**Product**
A cold-cathode (Penning) gauge head for high vacuum. It clamps to a chamber port, and a separate controller supplies it and reads its current.

**Who needs it and why**
Laboratories and equipment builders who need a pressure reading without a filament that burns out. They clean their own gauges and don't want to return them for it.

**Goals**
- Read from 10⁻⁹ to 10⁻³ mbar.
- The magnet comes off without venting the chamber and goes back within 5° of its old line.
- The user renews or cleans the parts that the discharge wears or coats, with ordinary hand tools and no realignment.

**Must fit**
- Port: DN40 KF to ISO 2861. Behind the flange, the clamp needs the space outside 40 mm diameter free up to 10 mm from the sealing face.
- Existing cable plug: 9 mm socket bore; latch groove 9.8 mm across and 1.6 mm wide, its upper face 5.7 mm below the rim; 1 mm centre pin ending 0.6 mm below the rim.
- Controller: 3.3 kV DC to strike, 1.6 kV to run, current limited.

**Limits**
- Height above the sealing face: 105 mm at most.
- Diameter above the clamp: 60 mm at most.
- Mass: 0.4 kg at most.
- Use and bake-out from 0 to 80 °C, in any attitude.
- Survives 6 bar inside and a 200 N sideways knock on the connector.

**Business**
- 1,500 a year.
- Middle price: cost matters, but not ahead of a tight vacuum.
- The maker is a small vacuum-instrument shop. Any mould must open and shut without side actions, and clean assembly can't rely on adjusting by eye.

The designer's answer:

**What the discharge asks for**

I need a live ring between two earthed plates, with a magnetic field along the ring's axis. Electrons then spiral long enough to ionise thin gas. The ring needs 3.3 kV through a vacuum-tight wall, and the plates wear, so they must come out. The magnet must stay in air and lift off.

The load cases are 6 bar inside, 200 N sideways near the connector's rim, and 80 °C. I take the full 6 bar as the pressure across the wall.

**Getting enough field through the housing**

The field sets the layout. I want the cheapest magnet that fits inside 60 mm, which is ferrite at Br 0.39 T. With a round 30 mm housing, two ferrite arcs inside a 42.5 mm yoke would be only about 5.6 mm thick, facing each other across 31 mm. Before leakage that gives 0.39 × 11.3 / 42.3 = 0.10 T.

If I mill the housing to 18 mm across flats, the poles come to 19 mm apart and each magnet grows to 11.65 mm at its middle. The same sum gives 0.39 × 23.3 / 42.3 = 0.21 T. After leakage I estimate 0.14 T at the ring, to be measured. Rare-earth plates could be about 2 mm thick, but such thin plates across this gap risk losing magnetism at 80 °C in an ordinary grade, and the brief doesn't need the space they save.

The yoke is a mild steel tube, 46.5 mm outside with a 2 mm wall, zinc plated. If 900 mm² of pole carries 0.2 T, the two sides of the yoke (2 × 2 × 31 mm²) carry about 1.45 T, which steel can take.

The flats also key the magnet unit. With 0.3 mm of play over flats 24 mm wide, it can turn less than 1° each way.

**A thin wall that holds 6 bar**

The body is 304L, turned from bar, with the flats and chamber milled. The chamber is 15.5 × 27.6 mm with 6.5 mm corners, which let a long cutter reach the roof. That leaves 1.25 mm at the flats. Taken as a strip held at the thick corners 24 mm apart, the wall sees 0.6 × 24² / (2 × 1.25²) = 111 MPa, against about 170 MPa yield, or 150 MPa at 80 °C. A cast body would be cheaper in metal, but porosity is a leak I can't accept.

**Keeping the high voltage in and the air out**

A feedthrough sealed by an O-ring would be simple, but it lets air permeate into a dead end, right where I measure. I choose alumina brazed to Kovar, which expands much like it. The centre conductor passes through an end cup, the cup closes round the insulator's foot, and a collar grips the insulator higher up. There are 6.2 mm of ceramic surface between cup and collar on the vacuum side.

Welding the collar to the neck would pull on the braze if the two were close. So the collar has a 0.4 mm thick sleeve between them, and its rim meets a 0.4 mm lip on the neck. The insulator's bore is metallised, so the air round the conductor bears no voltage.

Sputtered metal would in time coat the ceramic and short it. A loose alumina disc, 10.5 mm across in the 13 mm neck bore, shades the insulator and can be renewed.

The plug's socket is a separate 304L sleeve, welded to a shoulder 4 mm below the collar's weld. The knock acts 18.1 mm above the sleeve's outer groove, its weakest section: 3,620 N·mm / 60 mm³ = 60 MPa.

**Parts that pull out and go back true**

I could use the chamber wall as the cathode, but then wear eats the pressure wall and the user can't renew it. A titanium U, 0.61 mm thick, lines the two sides instead. It is laser cut and bent. Its arms spring outward into the chamber's corners, which makes the earth contact, and four ears catch in recesses near the roof. Two slots in its base let gas in.

A grub screw on the anode would trap gas and need a tiny key deep in the chamber. I use a push fit. A nickel alloy 625 stem, slit into two leaves, grips a groove in the conductor with its lips. The conductor ends in a flat tongue that enters a keyway in the ring, so the ring returns within about 1.5° with nothing to adjust. The stem is drilled through and traps no gas.

The ring is 304L tube, 24 mm outside and 6.5 mm wide. Its edges clear the chamber's corners by 1.39 mm when square. A nichrome pin points inward from its lower side. At low pressure the discharge may be slow to strike, so a bent stainless strip inside the ring brings two sharp points to about 1 mm from the cathode, where the field is strongest.

**A magnet unit that lifts off**

Two mouldings in PBT-GF30 hold the magnets and yoke: a carrier below and a cap above. At 1,500 a year two simple moulds are reasonable, with 1° draft, 1.6 mm walls and no undercuts. The magnets are bought magnetised, one of each polarity. A black polycarbonate film, die cut, covers the cap's top.

One aluminium nut on an M18 × 1 thread holds the unit. At 1 N·m it presses with about 1 / (0.2 × 0.018) = 280 N. The force runs through the cap's boss and twelve ribs, the yoke and the carrier's two key walls to the body's shoulders; the ribs stay 1 mm clear of the magnets. All of the unit's openings pass over the connector.

**Order of assembly**

1. Stack cup, insulator and collar on the conductor, each on a shoulder, and braze in vacuum.
2. Weld the collar to the neck with the tongue held parallel to the flats. Leak test, then weld on the connector sleeve.
3. Weld stem, strip, ring and pin into the anode on a dummy conductor.
4. Through the flange, fit the shield disc, the anode and then the cathode.
5. Bond carrier, yoke, magnets, cap and film. Lower the unit over the neck and tighten the nut.

**Check against the brief**

- Range 10⁻⁹ to 10⁻³ mbar: to be tested, with striking time at the low end.
- Magnet off without venting: met. Return within 5°: met for the field's line, under 1° each way. The unit can also go on half a turn round, which reverses the field. Nothing outside marks the right way, so any change in reading needs a test, and the carrier and body need a one-way key or matching marks before release.
- User service: the pieces pull out with flat pliers, and the nut turns by hand, with two holes for a pin spanner if it sticks. I estimate 12 to 13 N to release anode or cathode; to be tested.
- Port: met; 55 mm flange, 15° taper, 41.2 mm recess. Clamp room: met; the carrier starts 11.5 mm from the sealing face, beyond the 10 mm asked.
- Plug and controller: the socket sizes are met (9 mm bore; groove 9.8 mm across, 1.6 mm wide, 5.7 mm down; 1 mm pin ending 0.6 mm down); insulation at 3.3 kV is to be tested.
- Height: met, 94 of 105 mm. Diameter above the clamp: met, 51.3 of 60 mm at the cap's mouth.
- Mass: met, about 0.33 of 0.4 kg (magnets 86 g, yoke 68 g, body about 130 g, the rest about 50 g).
- 6 bar: met in the flat wall by the sum above. The cathode's recesses thin the wall to 1.05 mm close under the roof, and the brazes have no sum, so both are to be proof tested.
- 200 N knock: met in the sleeve, 60 MPa against 150 MPa yield when hot (the groove's notch matters in fatigue, not in one knock); the weld at its foot is to be tested.
- 0 to 80 °C: to be tested. Ferrite loses about 0.2% per kelvin, so the field falls some 12% between 20 and 80 °C.
- Any attitude: met; every piece is held. The magnet unit weighs 1.8 N against the nut's 280 N, anode and cathode under 0.1 N each against about 12 N.
- Mould limit: met. No adjusting by eye: the keyed parts need none, but the gaps are still inspected after fitting.
- Price: not costed.

A weak spot still open is the nut on plastic. It must be tightened by hand only, and again after a bake, because the plastic relaxes. I must still work out the clamp force left at 80 °C; if it is too low, a spring washer must go under the nut.

design.py (build123d, millimetres) builds the pieces and their assembly, and ends with product, the parts list, where each made piece names the folder of its shop programs. Its other words: bodies: what moves as one, the first standing still; joins: how the copies of a body hold; joints: a tree, each at 0 in the pose drawn; after: joints that move first; holds_by: the pair that keeps a setting, or hand, or load; flexible: thin and springy; stops: copies that meet at the end of a range; order: each copy with the way it comes from, and how far; show: about six seconds of the product at work; stands: false if it is held, hung or bolted down; mounted: what a wall, door or bench holds; comes_out: pulls right out; part_of: the larger machine; yearly: how many are made in a year; spec: the ratings, loads, sizes and flows of such a product.

FILE: design.py
"""Penning cold cathode gauge head on a DN40 KF flange. The magnetic field runs along X, through the anode ring."""
from math import cos, radians, sin, sqrt, tan

from build123d import *


# Flange: ISO 2861 DN40 KF
FLANGE_D, FLANGE_RIM, FLANGE_TAPER, TAPER_END_D = 55, 3, 15, 40
RECESS_D, RECESS_DEPTH = 41.2, 2.5  # takes the centring ring
FLANGE_H = FLANGE_RIM + (FLANGE_D - TAPER_END_D) / 2 * tan(radians(FLANGE_TAPER))
FLANGE_EDGE_R, FLANGE_ROOT_R = 0.5, 0.8

# Body
HEIGHT, EDGE, SLIP = 94, 0.3, 0.04  # overall height, edge break, play of welded seats
TUBE_D = 30
FLATS, SHOULDER_Z, TUBE_TOP = 18, 11.5, 51  # seat of the magnet unit
LEAD_W, LEAD_H = 1.2, 2  # the tube's top steers the magnet unit on
THREAD_D, PITCH, THREAD_TOP = 18, 1, 63.2  # M18 x 1
THREAD_PLAY = 0.04  # ISO 965 6H/6g: the screw is cut so much under size, the nut so much over
RELIEF_D, RELIEF_W = 16.5, 2
NECK_D, NECK_Z, COVE_Z, COVE_R, BODY_H = 15.5, 64, 71, 3, 73.5
CHAMBER_W, CHAMBER_L, CHAMBER_R, ROOF_Z = 15.5, 27.6, 6.5, 48.5
CHAMBER_CHAMFER = 0.5  # leads the cathode in
CATCH_D, CATCH_H, CATCH_DEPTH, CATCH_ANGLE = 10, 4, 0.5, 36  # a recess in each corner takes an ear of the cathode
CATCH_REACH = CHAMBER_R + CATCH_DEPTH - CATCH_D / 2
CATCH_X = CHAMBER_W / 2 - CHAMBER_R + CATCH_REACH * cos(radians(CATCH_ANGLE))
CATCH_Y = CHAMBER_L / 2 - CHAMBER_R + CATCH_REACH * sin(radians(CATCH_ANGLE))
NECK_BORE, THROAT_D, THROAT_Z, DRILL_POINT = 13, 9, 67, 140
SPIGOT_H = 2  # centres the connector sleeve
WELD_T, WELD_Z = 0.4, BODY_H + 4  # thin lip for the vacuum weld, clear of the sleeve's weld
WELD_D = THROAT_D + 2 * WELD_T

# Connector sleeve: the screen of the high-voltage socket
SLEEVE_D, SLEEVE_BORE, SLEEVE_H, SLEEVE_CHAMFER = 12.5, 9, HEIGHT - BODY_H, 0.5
NOTCH_Z, NOTCH_W, NOTCH_DEPTH = 1.4, 1.4, 0.35  # V groove above the weld
LATCH_D, LATCH_Z, LATCH_W, LATCH_RAMP = 9.8, 13.2, 1.6, 1  # the plug's catch
REGISTER_D, REGISTER_DEPTH = 10.5, 9

# Magnet unit
WALL, ROOT_R, DRAFT, PLAY, BOND = 1.6, 0.4, 1, 0.3, 0.2  # mouldings, their play and their glue lines
SLOPE = tan(radians(DRAFT))
CAP_D, CAP_Z, CAP_H, CAP_R = 50, 16.5, 38, 2.3
MOUTH_D = CAP_D + 2 * CAP_H * SLOPE
DECK_H, RIM_H, RIM_D, RIM_BORE, BOSS_H, BOSS_D = 37, 39, 45.2, 43.2, 39.8, 26.5
DISC_D, DISC_BORE, DISC_T = 42.2, 27.6, 0.5
RIBS, RIB_T, RIB_R = 12, 1, 16  # press on the yoke
FOOT_D, FOOT_H = 38, CAP_Z - SHOULDER_Z
KEY_L, KEY_GAP = 30.6, FLATS + PLAY  # the carrier's two walls along the flats
YOKE_D, YOKE_BORE, YOKE_H = 46.5, 42.5, 31
MAGNET_W, MAGNET_H, MAGNET_Z = 30, 30, CAP_Z + WALL
POLE_X, MAGNET_BACK_D = FLATS / 2 + 0.5, YOKE_BORE - 0.2  # the ferrite stays clear of the body
GUIDE_L, GUIDE_T, GUIDE_H, GUIDE_PLAY = 5, 1.2, 5, 0.8  # their sides place the magnets, their ends centre the yoke
GUIDE_Y = (MAGNET_W + GUIDE_PLAY + GUIDE_T) / 2
GUIDE_X = sqrt(((YOKE_BORE - BOND - GUIDE_T) / 2)**2 - GUIDE_Y**2) - (GUIDE_L - GUIDE_T) / 2
NUT_D, NUT_H, NUT_Z, NUT_ANGLE = 27, 3.5, CAP_Z + BOSS_H, 75
SPANNER_D, SPANNER_CIRCLE, SPANNER_DEPTH = 2, 23, 2

# Cathode: a sprung U whose edges bear in the chamber's corners, with 5 to 6 N an arm
CATHODE_W, CATHODE_T, CATHODE_Z, CATHODE_TIP_R, CATHODE_R = 21, 0.61, 3, 3, 1.2
WAIST_W, WAIST_H, PLATE_Z = 18, 12, 16  # the base and the arms' roots clear the wall
EAR_W, EAR_Z, EAR_FLANK = 22.4, 41.2, 0.5  # four ears click into the body; their flanks let go at about 12 N
CATHODE_CLEAR, CATHODE_LEAN = 0.3, 0.6  # each arm starts clear of the wall and leans out until it presses
CATHODE_FREE = 3.5  # degrees that each arm opens further when it is taken out
SLOT_L, SLOT_W, SLOT_PITCH = 7, 3.5, 6.5  # gas inlets
CATHODE_H, CATCH_Z = ROOF_Z - CATHODE_Z, CATHODE_Z + EAR_Z - PLAY
CORNER_Y = CHAMBER_R - (CHAMBER_L - CATHODE_W) / 2
CATHODE_X = CHAMBER_W / 2 - CHAMBER_R + sqrt(CHAMBER_R**2 - CORNER_Y**2) - CATHODE_CLEAR

# Anode
RING_D, RING_BORE, RING_W, RING_Z = 24, 21.6, 6.5, MAGNET_Z + MAGNET_H / 2
SEAT_D, SEAT_DEPTH = 5, 0.4  # takes the stem's foot
KEYWAY_W, KEYWAY_L = 1.3, 3.2  # takes the conductor's tongue, which keeps the ring square to the field
PIN_D, PIN_L, PIN_HOLE = 1.2, 8, 1.25
STRIP_T, STRIP_EDGE = 0.3, 0.1
STRIP_W, STRIP_FLAT, STRIP_R, STRIP_SLOT = 5.5, 6.6, 0.6, 1.4
STRIP_ARM, STRIP_POINT, STRIP_ANGLE = 1.9, 0.2, 20  # points 1 from the cathode
STRIP_DROP = STRIP_R + STRIP_ARM * sin(radians(STRIP_ANGLE)) - (STRIP_R + STRIP_T - STRIP_EDGE) * cos(radians(STRIP_ANGLE))
STEM_D, STEM_H, STEM_FOOT_H, STEM_BORE = 3.4, 14.5, 2, 2.35  # the bore in the foot keeps the anode straight
SLIT_W = 1.6  # parts the stem into two spring leaves
GRIP_D, GRIP_L, GRIP_CHAMFER = 2, 1, 0.4  # their lips press in the conductor's groove and let go at about 13 N
STRIP_Z = RING_Z + sqrt(RING_BORE**2 - STRIP_W**2) / 2 - STRIP_T
STEM_Z = RING_Z + RING_D / 2 - SEAT_DEPTH

# Feedthrough: each piece stands on a shoulder of the one below while it is brazed
SHIELD_D, SHIELD_BORE, SHIELD_T, SHIELD_Z = 10.5, 2.5, 1.5, STEM_Z + STEM_H
CUP_D, CUP_H, CUP_FLOOR, CUP_HOLE, CUP_Z = 7.5, 5, 3, 1.55, SHIELD_Z + SHIELD_T
HUB_D, HUB_H = 4.5, 2  # the end cup's socket round the conductor
CUP_BORE, COLLAR_BORE = 6.5, 6  # the insulator's two braze seats
BRAZE_PLAY = 0.1  # 0.02 of metallising and 0.03 of filler a side
COLLAR_D, COLLAR_H = 8.4, 4  # a thin sleeve keeps the weld's heat and pull from the braze
COLLAR_LIP, COLLAR_PILOT = 1.6, 0.3  # the weld melts the whole pilot and leaves no crevice
CERAMIC_L, CERAMIC_BORE, BAND_H, NOSE_D = 18, 2.1, 2.5, 5.6
CERAMIC_Z = CUP_Z + CUP_FLOOR
BAND_Z = WELD_Z - COLLAR_H - COLLAR_LIP - CERAMIC_Z
WIRE_D, TIP_D, TIP_L, TIP_POINT, TIP_LAND, TIP_Z = 1.5, 1, 6, 0.5, 0.2, HEIGHT - 0.6
TAIL_D, TAIL_POINT, TONGUE_T, TONGUE_L = 2.3, 1.8, KEYWAY_W - 0.05, 3  # the conductor's vacuum end
GROOVE_D, GROOVE_L, GROOVE_FLANK = 2.1, GRIP_L + 0.1, 0.2
WIRE_L, TAIL_L = TIP_Z - CUP_Z, CUP_Z - RING_Z - RING_BORE / 2 + TAIL_POINT


def corners(sketch, *points):
    """The corners of a sketch that lie at the given points."""
    return [sketch.vertices().sort_by_distance((*point, 0))[0] for point in points]


def make_body():
    spigot = (REGISTER_D - SLIP) / 2
    with BuildPart() as body:
        with BuildSketch(Plane.XZ) as section:
            with BuildLine():
                Polyline((SLEEVE_D / 2, BODY_H), (spigot, BODY_H), (spigot, BODY_H + SPIGOT_H),
                         (WELD_D / 2, BODY_H + SPIGOT_H + EDGE), (WELD_D / 2, WELD_Z), (0, WELD_Z),
                         (0, RECESS_DEPTH), (RECESS_D / 2, RECESS_DEPTH), (RECESS_D / 2, 0), (FLANGE_D / 2, 0),
                         (FLANGE_D / 2, FLANGE_RIM), (TAPER_END_D / 2, FLANGE_H), (TUBE_D / 2, FLANGE_H),
                         (TUBE_D / 2, TUBE_TOP - LEAD_H), (TUBE_D / 2 - LEAD_W, TUBE_TOP), (RELIEF_D / 2, TUBE_TOP),
                         (RELIEF_D / 2, TUBE_TOP + RELIEF_W), (THREAD_D / 2, TUBE_TOP + RELIEF_W),
                         (THREAD_D / 2, THREAD_TOP), (NECK_D / 2, NECK_Z), (NECK_D / 2, COVE_Z))
                RadiusArc((NECK_D / 2, COVE_Z), (SLEEVE_D / 2, BODY_H), COVE_R)
            make_face()
            chamfer(corners(section, (RECESS_D / 2, 0), (FLANGE_D / 2, 0)), EDGE)
            fillet(corners(section, (FLANGE_D / 2, FLANGE_RIM)), FLANGE_EDGE_R)
            fillet(corners(section, (TUBE_D / 2, FLANGE_H)), FLANGE_ROOT_R)
        revolve(axis=Axis.Z)
        with BuildSketch():
            RectangleRounded(CHAMBER_W, CHAMBER_L, CHAMBER_R)
        extrude(amount=ROOF_Z, mode=Mode.SUBTRACT)
        recess_floor = body.faces().filter_by(Plane.XY).sort_by(Axis.Z)[1]
        chamfer(recess_floor.inner_wires().edges(), CHAMBER_CHAMFER)
        with BuildSketch(Plane.XY.offset(CATCH_Z)):
            with GridLocations(2 * CATCH_X, 2 * CATCH_Y, 2, 2):
                Circle(CATCH_D / 2)
        extrude(amount=CATCH_H, mode=Mode.SUBTRACT)
        with Locations(-Plane.XY):
            Hole(NECK_BORE / 2, THROAT_Z)
        with Locations(-Plane.XY.offset(THROAT_Z)):
            CounterSinkHole(THROAT_D / 2, NECK_BORE / 2, counter_sink_angle=DRILL_POINT)
        with BuildSketch(Plane.XY.offset(SHOULDER_Z)):
            Rectangle(FLANGE_D, TUBE_D)
            Rectangle(FLATS, TUBE_D, mode=Mode.SUBTRACT)
        extrude(amount=TUBE_TOP - SHOULDER_Z, mode=Mode.SUBTRACT)
    return body.part


def make_connector_sleeve():
    r, bore = SLEEVE_D / 2, SLEEVE_BORE / 2
    with BuildPart() as sleeve:
        with BuildSketch(Plane.XZ) as section:
            Polygon((REGISTER_D / 2, 0), (r, 0), (r, NOTCH_Z - NOTCH_W / 2), (r - NOTCH_DEPTH, NOTCH_Z),
                    (r, NOTCH_Z + NOTCH_W / 2), (r, SLEEVE_H), (bore, SLEEVE_H), (bore, LATCH_Z + LATCH_W),
                    (LATCH_D / 2, LATCH_Z + LATCH_W), (LATCH_D / 2, LATCH_Z), (bore, LATCH_Z - LATCH_RAMP),
                    (bore, REGISTER_DEPTH + EDGE), (REGISTER_D / 2, REGISTER_DEPTH), align=None)
            chamfer(corners(section, (r, SLEEVE_H)), SLEEVE_CHAMFER)
            chamfer(corners(section, (bore, SLEEVE_H), (REGISTER_D / 2, 0)), EDGE)
        revolve(axis=Axis.Z)
    return sleeve.part


def make_collar():
    sleeve, pilot, bore, foot = COLLAR_D / 2, (THROAT_D - SLIP) / 2, COLLAR_BORE / 2, -COLLAR_H - COLLAR_LIP
    with BuildPart() as collar:
        with BuildSketch(Plane.XZ):
            Polygon((0, foot), (bore + WELD_T, foot), (bore + WELD_T, -COLLAR_H), (sleeve, -COLLAR_H),
                    (sleeve, -COLLAR_PILOT - EDGE), (pilot, -COLLAR_PILOT), (pilot, 0), (WELD_D / 2, 0),
                    (WELD_D / 2, WELD_T), (0, WELD_T), align=None)
        revolve(axis=Axis.Z)
        with Locations((0, 0, WELD_T)):
            CounterBoreHole(bore, sleeve - WELD_T, COLLAR_H)
    return collar.part


def make_insulator(stock=0):
    """The bore is metallised and takes the conductor's voltage, so the air in it bears none; the nose is glazed."""
    foot, band, bore = (CUP_BORE - BRAZE_PLAY) / 2 + stock, (COLLAR_BORE - BRAZE_PLAY) / 2 + stock, CERAMIC_BORE / 2
    with BuildPart() as insulator:
        with BuildSketch(Plane.XZ) as section:
            Polygon((bore, 0), (foot, 0), (foot, BAND_Z + stock), (band, BAND_Z + stock), (band, BAND_Z + BAND_H),
                    (NOSE_D / 2, BAND_Z + BAND_H + EDGE), (NOSE_D / 2, CERAMIC_L), (bore, CERAMIC_L), align=None)
            chamfer(corners(section, (foot, 0)), EDGE + stock)
            chamfer(corners(section, (NOSE_D / 2, CERAMIC_L)), EDGE)
        revolve(axis=Axis.Z)
    return insulator.part


def make_end_cup():
    with BuildPart() as cup:
        with BuildSketch():
            Circle(HUB_D / 2)
        extrude(amount=HUB_H)
        with BuildSketch(Plane.XY.offset(HUB_H)):
            Circle(CUP_D / 2)
        extrude(amount=CUP_H - HUB_H)
        with Locations((0, 0, CUP_H)):
            CounterBoreHole(CUP_HOLE / 2, CUP_BORE / 2, CUP_H - CUP_FLOOR)
    return cup.part


def make_conductor():
    tail, groove, groove_end = TAIL_D / 2, GROOVE_D / 2, -SHIELD_T - GROOVE_L
    with BuildPart() as conductor:
        with BuildSketch(Plane.XZ):
            Polygon((0, -TAIL_L), (TIP_LAND / 2, -TAIL_L), (tail, TAIL_POINT - TAIL_L),
                    (tail, groove_end - GROOVE_FLANK), (groove, groove_end), (groove, -SHIELD_T), (tail, GROOVE_FLANK - SHIELD_T),
                    (tail, 0), (WIRE_D / 2, 0), (WIRE_D / 2, WIRE_L - TIP_L - EDGE), (TIP_D / 2, WIRE_L - TIP_L),
                    (TIP_D / 2, WIRE_L - TIP_POINT), (TIP_LAND / 2, WIRE_L), (0, WIRE_L), align=None)
        revolve(axis=Axis.Z)
        with BuildSketch(Plane.XY.offset(-TAIL_L)):
            Circle(TAIL_D)
            Rectangle(TONGUE_T, KEYWAY_L, mode=Mode.SUBTRACT)
        extrude(amount=TONGUE_L, mode=Mode.SUBTRACT)
    return conductor.part


def make_shield_disc():
    with BuildPart() as shield:
        with BuildSketch():
            Circle(SHIELD_D / 2)
            Circle(SHIELD_BORE / 2, mode=Mode.SUBTRACT)
        extrude(amount=SHIELD_T)
    return shield.part


def make_anode_stem():
    with BuildPart() as stem:
        with BuildSketch():
            Circle((SEAT_D - SLIP) / 2)
        extrude(amount=STEM_FOOT_H)
        with BuildSketch():
            Circle(STEM_D / 2)
        extrude(amount=STEM_H)
        with Locations((0, 0, STEM_H)):
            CounterSinkHole(GRIP_D / 2, GRIP_D / 2 + GRIP_CHAMFER, counter_sink_angle=90)
        with Locations(-Plane.XY):
            Hole(STEM_BORE / 2, STEM_H - GRIP_L)
        with BuildSketch(Plane.XY.offset(STEM_FOOT_H)):
            Rectangle(SEAT_D, SLIT_W)
        extrude(amount=STEM_H, mode=Mode.SUBTRACT)
    return stem.part


def make_anode_ring():
    with BuildPart() as ring:
        with BuildSketch(Plane.YZ):
            Circle(RING_D / 2)
            Circle(RING_BORE / 2, mode=Mode.SUBTRACT)
        extrude(amount=RING_W / 2, both=True)
        with Locations((0, 0, RING_D / 2)):
            Hole(SEAT_D / 2, SEAT_DEPTH)
        with BuildSketch():
            SlotOverall(KEYWAY_L, KEYWAY_W, rotation=90)
        extrude(amount=RING_D, mode=Mode.SUBTRACT)
        with BuildSketch():
            Circle(PIN_HOLE / 2)
        extrude(amount=-RING_D, mode=Mode.SUBTRACT)
    return ring.part


def make_anode_pin():
    with BuildPart() as pin:
        with BuildSketch():
            Circle(PIN_D / 2)
        extrude(amount=PIN_L)
    return pin.part


def make_ignition_strip():
    bend_axis = Axis((STRIP_FLAT / 2, 0, -STRIP_R), (0, 1, 0))
    arm = Plane.XY.rotated((0, STRIP_ANGLE, 0))
    arm.origin = bend_axis.position + arm.z_dir * STRIP_R
    with BuildPart() as strip:
        with BuildSketch():
            Rectangle(STRIP_FLAT, STRIP_W)
            SlotOverall(KEYWAY_L, STRIP_SLOT, rotation=90, mode=Mode.SUBTRACT)
        extrude(amount=STRIP_T)
        revolve(strip.faces().sort_by(Axis.X)[-1], bend_axis, STRIP_ANGLE)
        with BuildSketch(arm):
            Polygon((0, -STRIP_W / 2), (STRIP_ARM, -STRIP_POINT / 2), (STRIP_ARM, STRIP_POINT / 2), (0, STRIP_W / 2), align=None)
        extrude(amount=STRIP_T)
        mirror(about=Plane.YZ)
        split(bisect_by=Plane.XY.offset(-STRIP_DROP))
    return strip.part


def make_cathode():
    with BuildPart() as cathode:
        with BuildSketch(Plane.XZ) as section:
            for inset, mode in (0, Mode.ADD), (CATHODE_T, Mode.SUBTRACT):
                x = CATHODE_X - inset
                tip = x + CATHODE_H * tan(radians(CATHODE_LEAN))
                Polygon((-x, inset), (x, inset), (tip, CATHODE_H), (-tip, CATHODE_H), align=None, mode=mode)
                fillet(corners(section, (-x, inset), (x, inset)), CATHODE_R + CATHODE_T - inset)
        extrude(amount=EAR_W / 2, both=True)
        with BuildSketch(Plane.YZ) as arm:
            Polygon((0, 0), (WAIST_W / 2, 0), (WAIST_W / 2, WAIST_H), (CATHODE_W / 2, PLATE_Z), (CATHODE_W / 2, EAR_Z),
                    (EAR_W / 2, EAR_Z + EAR_FLANK), (EAR_W / 2, CATHODE_H), (0, CATHODE_H), align=None)
            fillet(corners(arm, (EAR_W / 2, CATHODE_H)), CATHODE_TIP_R)
            mirror(about=Plane.YZ)
        extrude(amount=CHAMBER_W, both=True, mode=Mode.INTERSECT)
        with BuildSketch():
            with GridLocations(0, SLOT_PITCH, 1, 2):
                SlotOverall(SLOT_L, SLOT_W)
        extrude(amount=CATHODE_T, mode=Mode.SUBTRACT)
    return cathode.part


def make_magnet():
    """Bought ferrite segment, magnetised square to its flat face. An N and an S give 0.14 T at the ring's centre."""
    with BuildPart() as magnet:
        with BuildSketch():
            Circle(MAGNET_BACK_D / 2)
            with Locations((POLE_X, 0)):
                Rectangle(YOKE_D, MAGNET_W, align=(Align.MIN, Align.CENTER), mode=Mode.INTERSECT)
        extrude(amount=MAGNET_H)
    return magnet.part


def make_yoke():
    with BuildPart() as yoke:
        with BuildSketch():
            Circle(YOKE_D / 2)
            Circle(YOKE_BORE / 2, mode=Mode.SUBTRACT)
        extrude(amount=YOKE_H)
    return yoke.part


def make_magnet_carrier():
    plate, foot, lean = MOUTH_D / 2 - WALL - BOND, FOOT_D / 2, FOOT_H * SLOPE
    with BuildPart() as carrier:
        with BuildSketch(Plane.XZ) as section:
            Polygon((0, 0), (foot - WALL, 0), (foot - WALL + lean, -FOOT_H), (foot - lean, -FOOT_H), (foot, 0),
                    (plate, 0), (plate, WALL), (0, WALL), align=None)
            fillet(corners(section, (foot - WALL, 0), (foot, 0)), ROOT_R)
        revolve(axis=Axis.Z)
        with BuildSketch():
            Circle((TUBE_D + PLAY) / 2)
            Rectangle(KEY_GAP, FOOT_D, mode=Mode.INTERSECT)
        extrude(amount=WALL, mode=Mode.SUBTRACT)
        with BuildSketch():
            with GridLocations(KEY_GAP + WALL, 0, 2, 1):
                Rectangle(WALL, KEY_L)
        extrude(amount=-FOOT_H, taper=DRAFT)
        with BuildSketch(Plane.XY.offset(WALL)):
            with GridLocations(2 * GUIDE_X, 2 * GUIDE_Y, 2, 2):
                SlotOverall(GUIDE_L, GUIDE_T)
        extrude(amount=GUIDE_H, taper=DRAFT)
    return carrier.part


def make_cap():
    mouth, bore, ceiling = MOUTH_D / 2, (THREAD_D + PLAY) / 2 + BOND, DECK_H - WALL
    inside, boss_foot = mouth - WALL - ceiling * SLOPE, BOSS_D / 2 + (BOSS_H - DECK_H) * SLOPE
    with BuildPart() as cap:
        with BuildSketch(Plane.XZ) as section:
            Polygon((mouth - WALL, 0), (mouth, 0), (CAP_D / 2, CAP_H), (RIM_D / 2, CAP_H), (RIM_D / 2, RIM_H),
                    (RIM_BORE / 2, RIM_H), (RIM_BORE / 2, DECK_H), (boss_foot, DECK_H), (BOSS_D / 2, BOSS_H),
                    (bore, BOSS_H), (bore, BOSS_H - WALL), (BOSS_D / 2 - WALL, BOSS_H - WALL),
                    (boss_foot - WALL, ceiling), (inside, ceiling), align=None)
            fillet(corners(section, (CAP_D / 2, CAP_H)), CAP_R)
            fillet(corners(section, (RIM_D / 2, RIM_H), (RIM_BORE / 2, RIM_H)), EDGE)
            fillet(corners(section, (inside, ceiling), (BOSS_D / 2 - WALL, BOSS_H - WALL),
                           (RIM_BORE / 2, DECK_H), (boss_foot, DECK_H)), ROOT_R)
        revolve(axis=Axis.Z)
        with BuildSketch(Plane.XY.offset(ceiling)):
            with PolarLocations(RIB_R, RIBS, 180 / RIBS):
                Rectangle(inside + WALL / 2 - RIB_R, RIB_T, align=(Align.MIN, Align.CENTER))
        extrude(amount=WALL + YOKE_H - ceiling, taper=DRAFT)
    return cap.part


def make_top_disc():
    with BuildPart() as disc:
        with BuildSketch():
            Circle(DISC_D / 2)
            Circle(DISC_BORE / 2, mode=Mode.SUBTRACT)
        extrude(amount=DISC_T)
    return disc.part


def make_ring_nut():
    with BuildPart() as nut:
        with BuildSketch():
            Circle(NUT_D / 2)
        extrude(amount=NUT_H)
        chamfer(nut.edges().filter_by(GeomType.CIRCLE), EDGE)
        with Locations((0, 0, NUT_H)):
            Hole(THREAD_D / 2)
            with PolarLocations(SPANNER_CIRCLE / 2, 2):
                Hole(SPANNER_D / 2, SPANNER_DEPTH)
    return nut.part


if __name__ == "__main__":
    assembly = Compound(children=[
        Location() * make_body(),  # Body-1
        Location((0, 0, BODY_H)) * make_connector_sleeve(),  # Connector sleeve-1
        Location((0, 0, WELD_Z)) * make_collar(),  # Collar-1
        Location((0, 0, CERAMIC_Z)) * make_insulator(),  # Insulator-1
        Location((0, 0, CUP_Z)) * make_end_cup(),  # End cup-1
        Location((0, 0, CUP_Z)) * make_conductor(),  # Conductor-1
        Location((0, 0, SHIELD_Z)) * make_shield_disc(),  # Shield disc-1
        Location((0, 0, STEM_Z)) * make_anode_stem(),  # Anode stem-1
        Location((0, 0, STRIP_Z)) * make_ignition_strip(),  # Ignition strip-1
        Location((0, 0, RING_Z)) * make_anode_ring(),  # Anode ring-1
        Location((0, 0, RING_Z - RING_D / 2)) * make_anode_pin(),  # Anode pin-1
        Location((0, 0, CATHODE_Z)) * make_cathode(),  # Cathode-1
        Location((0, 0, CAP_Z)) * make_magnet_carrier(),  # Magnet carrier-1
        Location((0, 0, MAGNET_Z)) * make_magnet(),  # Magnet N-1
        Location((0, 0, MAGNET_Z), (0, 0, 180)) * make_magnet(),  # Magnet S-1
        Location((0, 0, MAGNET_Z)) * make_yoke(),  # Yoke-1
        Location((0, 0, CAP_Z)) * make_cap(),  # Cap-1
        Location((0, 0, CAP_Z + DECK_H)) * make_top_disc(),  # Top disc-1
        Location((0, 0, NUT_Z), (0, 0, NUT_ANGLE)) * make_ring_nut(),  # Ring nut-1
    ])

UP, DOWN = [0, 0, 1], [0, 0, -1]
NUT_TURNS = 8
NUT_OFF = NUT_TURNS * 360
SEGMENT = f"ferrite segment magnet {MAGNET_W} x {MAGNET_H} x {MAGNET_BACK_D / 2 - POLE_X:g}, grade Y30, Br 0.39 T"
FERRITE = {"material": "ceramic ferrite magnet", "finish": "dark grey ceramic", "grams": 43}

product = {
    "name": "Penning cold cathode gauge head, DN40 KF",
    "yearly": 1500,
    "part_of": "vacuum chamber",
    "stands": False, "mounted": ["Body-1"],  # in use it is held by the user's KF clamp, in any attitude
    "pieces": {
        "Body": {"folder": "body", "material": "stainless steel 304L", "finish": "stainless steel",
                 "threads": [{"male": True, "d": THREAD_D, "pitch": PITCH, "from": [0, 0, TUBE_TOP + RELIEF_W], "to": [0, 0, THREAD_TOP]}]},
        "Connector sleeve": {"folder": "connector_sleeve", "material": "stainless steel 304L", "finish": "stainless steel"},
        "Collar": {"folder": "collar", "material": "nickel alloy Kovar", "finish": "steel"},
        "Insulator": {"folder": "insulator", "material": "ceramic Al2O3", "finish": "white ceramic"},
        "End cup": {"folder": "end_cup", "material": "nickel alloy Kovar", "finish": "steel"},
        "Conductor": {"folder": "conductor", "material": "nickel alloy 625", "finish": "steel"},
        "Shield disc": {"folder": "shield_disc", "material": "ceramic Al2O3", "finish": "white ceramic"},
        "Anode stem": {"folder": "anode_stem", "material": "nickel alloy 625", "finish": "steel", "flexible": True},
        "Ignition strip": {"folder": "ignition_strip", "material": "stainless steel 304", "finish": "stainless steel"},
        "Anode ring": {"folder": "anode_ring", "material": "stainless steel 304L", "finish": "stainless steel"},
        "Anode pin": {"folder": "anode_pin", "material": "nichrome", "finish": "steel"},
        "Cathode": {"folder": "cathode", "material": "titanium grade 2", "finish": "titanium", "flexible": True},
        "Magnet carrier": {"folder": "magnet_carrier", "material": "PBT-GF30", "finish": "#505050 plastic"},
        "Magnet N": {"bought": f"{SEGMENT}, north on the flat face, marked N", **FERRITE},
        "Magnet S": {"bought": f"{SEGMENT}, south on the flat face, marked S", **FERRITE},
        "Yoke": {"folder": "yoke", "material": "mild steel S235", "finish": "zinc steel"},
        "Cap": {"folder": "cap", "material": "PBT-GF30", "finish": "black plastic"},
        "Top disc": {"folder": "top_disc", "material": "PC", "finish": "black plastic"},
        "Ring nut": {"folder": "ring_nut", "material": "aluminium 6061-T6", "finish": "black anodised",
                     "threads": [{"male": False, "d": THREAD_D, "pitch": PITCH, "from": [0, 0, 0], "to": [0, 0, NUT_H]}]},
    },
    "bodies": {
        "head": ["Body-1"],
        "magnet unit": ["Magnet carrier-1", "Magnet N-1", "Magnet S-1", "Yoke-1", "Cap-1", "Top disc-1"],
        "nut": ["Ring nut-1"],
    },
    "joins": [
        # Vacuum brazes of the feedthrough
        ["Collar-1", "Insulator-1", "braze"], ["End cup-1", "Insulator-1", "braze"], ["Conductor-1", "End cup-1", "braze"],
        # Laser welds
        ["Collar-1", "Body-1", "weld"], ["Connector sleeve-1", "Body-1", "weld"],
        ["Ignition strip-1", "Anode ring-1", "weld"], ["Anode ring-1", "Anode stem-1", "weld"], ["Anode pin-1", "Anode ring-1", "weld"],
        # The stem's sprung lips grip in the conductor's groove, and the tongue keys the ring; it pulls off with pliers
        ["Anode stem-1", "Conductor-1", "clamp"],
        # The cathode's arms press outward on the wall and their ears catch in it; it pulls out with pliers
        ["Cathode-1", "Body-1", "snap"],
        # Epoxy in the magnet unit; the top disc is self-adhesive
        ["Magnet N-1", "Yoke-1", "glue"], ["Magnet S-1", "Yoke-1", "glue"], ["Yoke-1", "Magnet carrier-1", "glue"],
        ["Magnet N-1", "Magnet carrier-1", "glue"], ["Magnet S-1", "Magnet carrier-1", "glue"],
        ["Cap-1", "Magnet carrier-1", "glue"], ["Top disc-1", "Cap-1", "glue"],
    ],
    "joints": [
        # For service the nut comes off, and the magnet unit lifts over the connector while the vacuum stays shut
        {"name": "unscrew", "type": "screw", "on": "head", "moves": "nut", "at": [0, 0, NUT_Z], "axis": UP,
         "pitch": PITCH, "range": [0, NUT_OFF], "comes_out": True},
        # In use the nut clamps the unit on the body's shoulders; a hand holds it only while it is lifted
        {"name": "lift", "type": "slide", "on": "head", "moves": "magnet unit", "at": [0, 0, RING_Z], "axis": UP,
         "range": [0, HEIGHT - SHOULDER_Z], "after": {"unscrew": NUT_OFF}, "comes_out": True, "holds_by": "hand"},
    ],
    "stops": [
        {"joint": "unscrew", "at": 0, "between": ["Ring nut-1", "Cap-1"]},
        {"joint": "lift", "at": 0, "between": ["Magnet carrier-1", "Body-1"]},
    ],
    "order": [
        {"group": "feedthrough", "steps": [
            {"put": ["Conductor-1"]},
            {"put": ["End cup-1"], "from": UP, "travel": 35},
            {"put": ["Insulator-1"], "from": UP, "travel": 35},
            {"put": ["Collar-1"], "from": UP, "travel": 25}]},
        # A dummy conductor lines up stem, ring and strip, and a stop sets the pin, until they are welded
        {"group": "anode", "steps": [
            {"put": ["Anode ring-1"]},
            {"put": ["Anode stem-1"], "from": UP, "travel": 5},
            {"put": ["Ignition strip-1"], "path": [[0, 0, -5], [15, 0, 0]]},
            {"put": ["Anode pin-1"], "from": DOWN, "travel": 10}]},
        {"group": "magnets", "steps": [
            {"put": ["Magnet carrier-1"]},
            {"put": ["Yoke-1"], "from": UP, "travel": 10},
            {"put": ["Magnet N-1", "Magnet S-1"], "from": UP, "travel": 35},
            {"put": ["Cap-1"], "from": UP, "travel": 35},
            {"put": ["Top disc-1"], "from": UP, "travel": 5}]},
        {"put": ["Body-1"]},
        # A slotted mandrel in the chamber holds the tongue parallel to the flats; the weld is leak tested before the sleeve goes on
        {"put": ["@feedthrough"], "from": UP, "travel": 40},
        {"put": ["Connector sleeve-1"], "from": UP, "travel": 25},
        # The head is held flange up for the next three steps; the disc is then caught between cup and stem
        {"put": ["Shield disc-1"], "from": DOWN, "travel": 60},
        {"put": ["@anode"], "from": DOWN, "travel": 60},
        {"put": ["Cathode-1"], "from": DOWN, "travel": 55},
        {"put": ["@magnets"], "from": UP, "travel": 85},
        {"put": ["Ring nut-1"], "from": UP, "travel": 40},
    ],
    "show": [
        {"move": {"unscrew": NUT_OFF}, "seconds": 2},
        {"move": {"lift": NUT_TURNS * PITCH - PLAY}, "seconds": 1},
        {"move": {"lift": 0}, "seconds": 1},
        {"move": {"unscrew": 0}, "seconds": 2},
    ],
    "spec": {
        "size": [FLANGE_D, FLANGE_D, HEIGHT], "grams": 300,
        "mates": [["Body-1", "KF40 flange", [0, 0, 0], DOWN],
                  ["Connector sleeve-1", "high-voltage coaxial socket", [0, 0, HEIGHT], UP]],
        "vacuum": ["Body-1", "Collar-1", "Insulator-1", "End cup-1", "Conductor-1", "Shield disc-1",
                   "Anode stem-1", "Ignition strip-1", "Anode ring-1", "Anode pin-1", "Cathode-1"],
        "mbar": 1e-9, "bake_c": 80, "range_c": [0, 80],
        "volts": 3300,  # DC to strike, then 1600 to run, from a separate current-limited controller
        "bar": 6,  # absolute, taken here as the pressure across the wall
        "loads": [{"in": "Body-1", "bar": 6},
                  {"on": "Connector sleeve-1", "newtons": 200, "way": [0, 1, 0], "at": [0, -SLEEVE_D / 2, HEIGHT - 1]},  # a knock
                  {"joint": "unscrew", "newton_metres": 1}],  # hand tight; the plastic cap allows 2 at most
    },
}
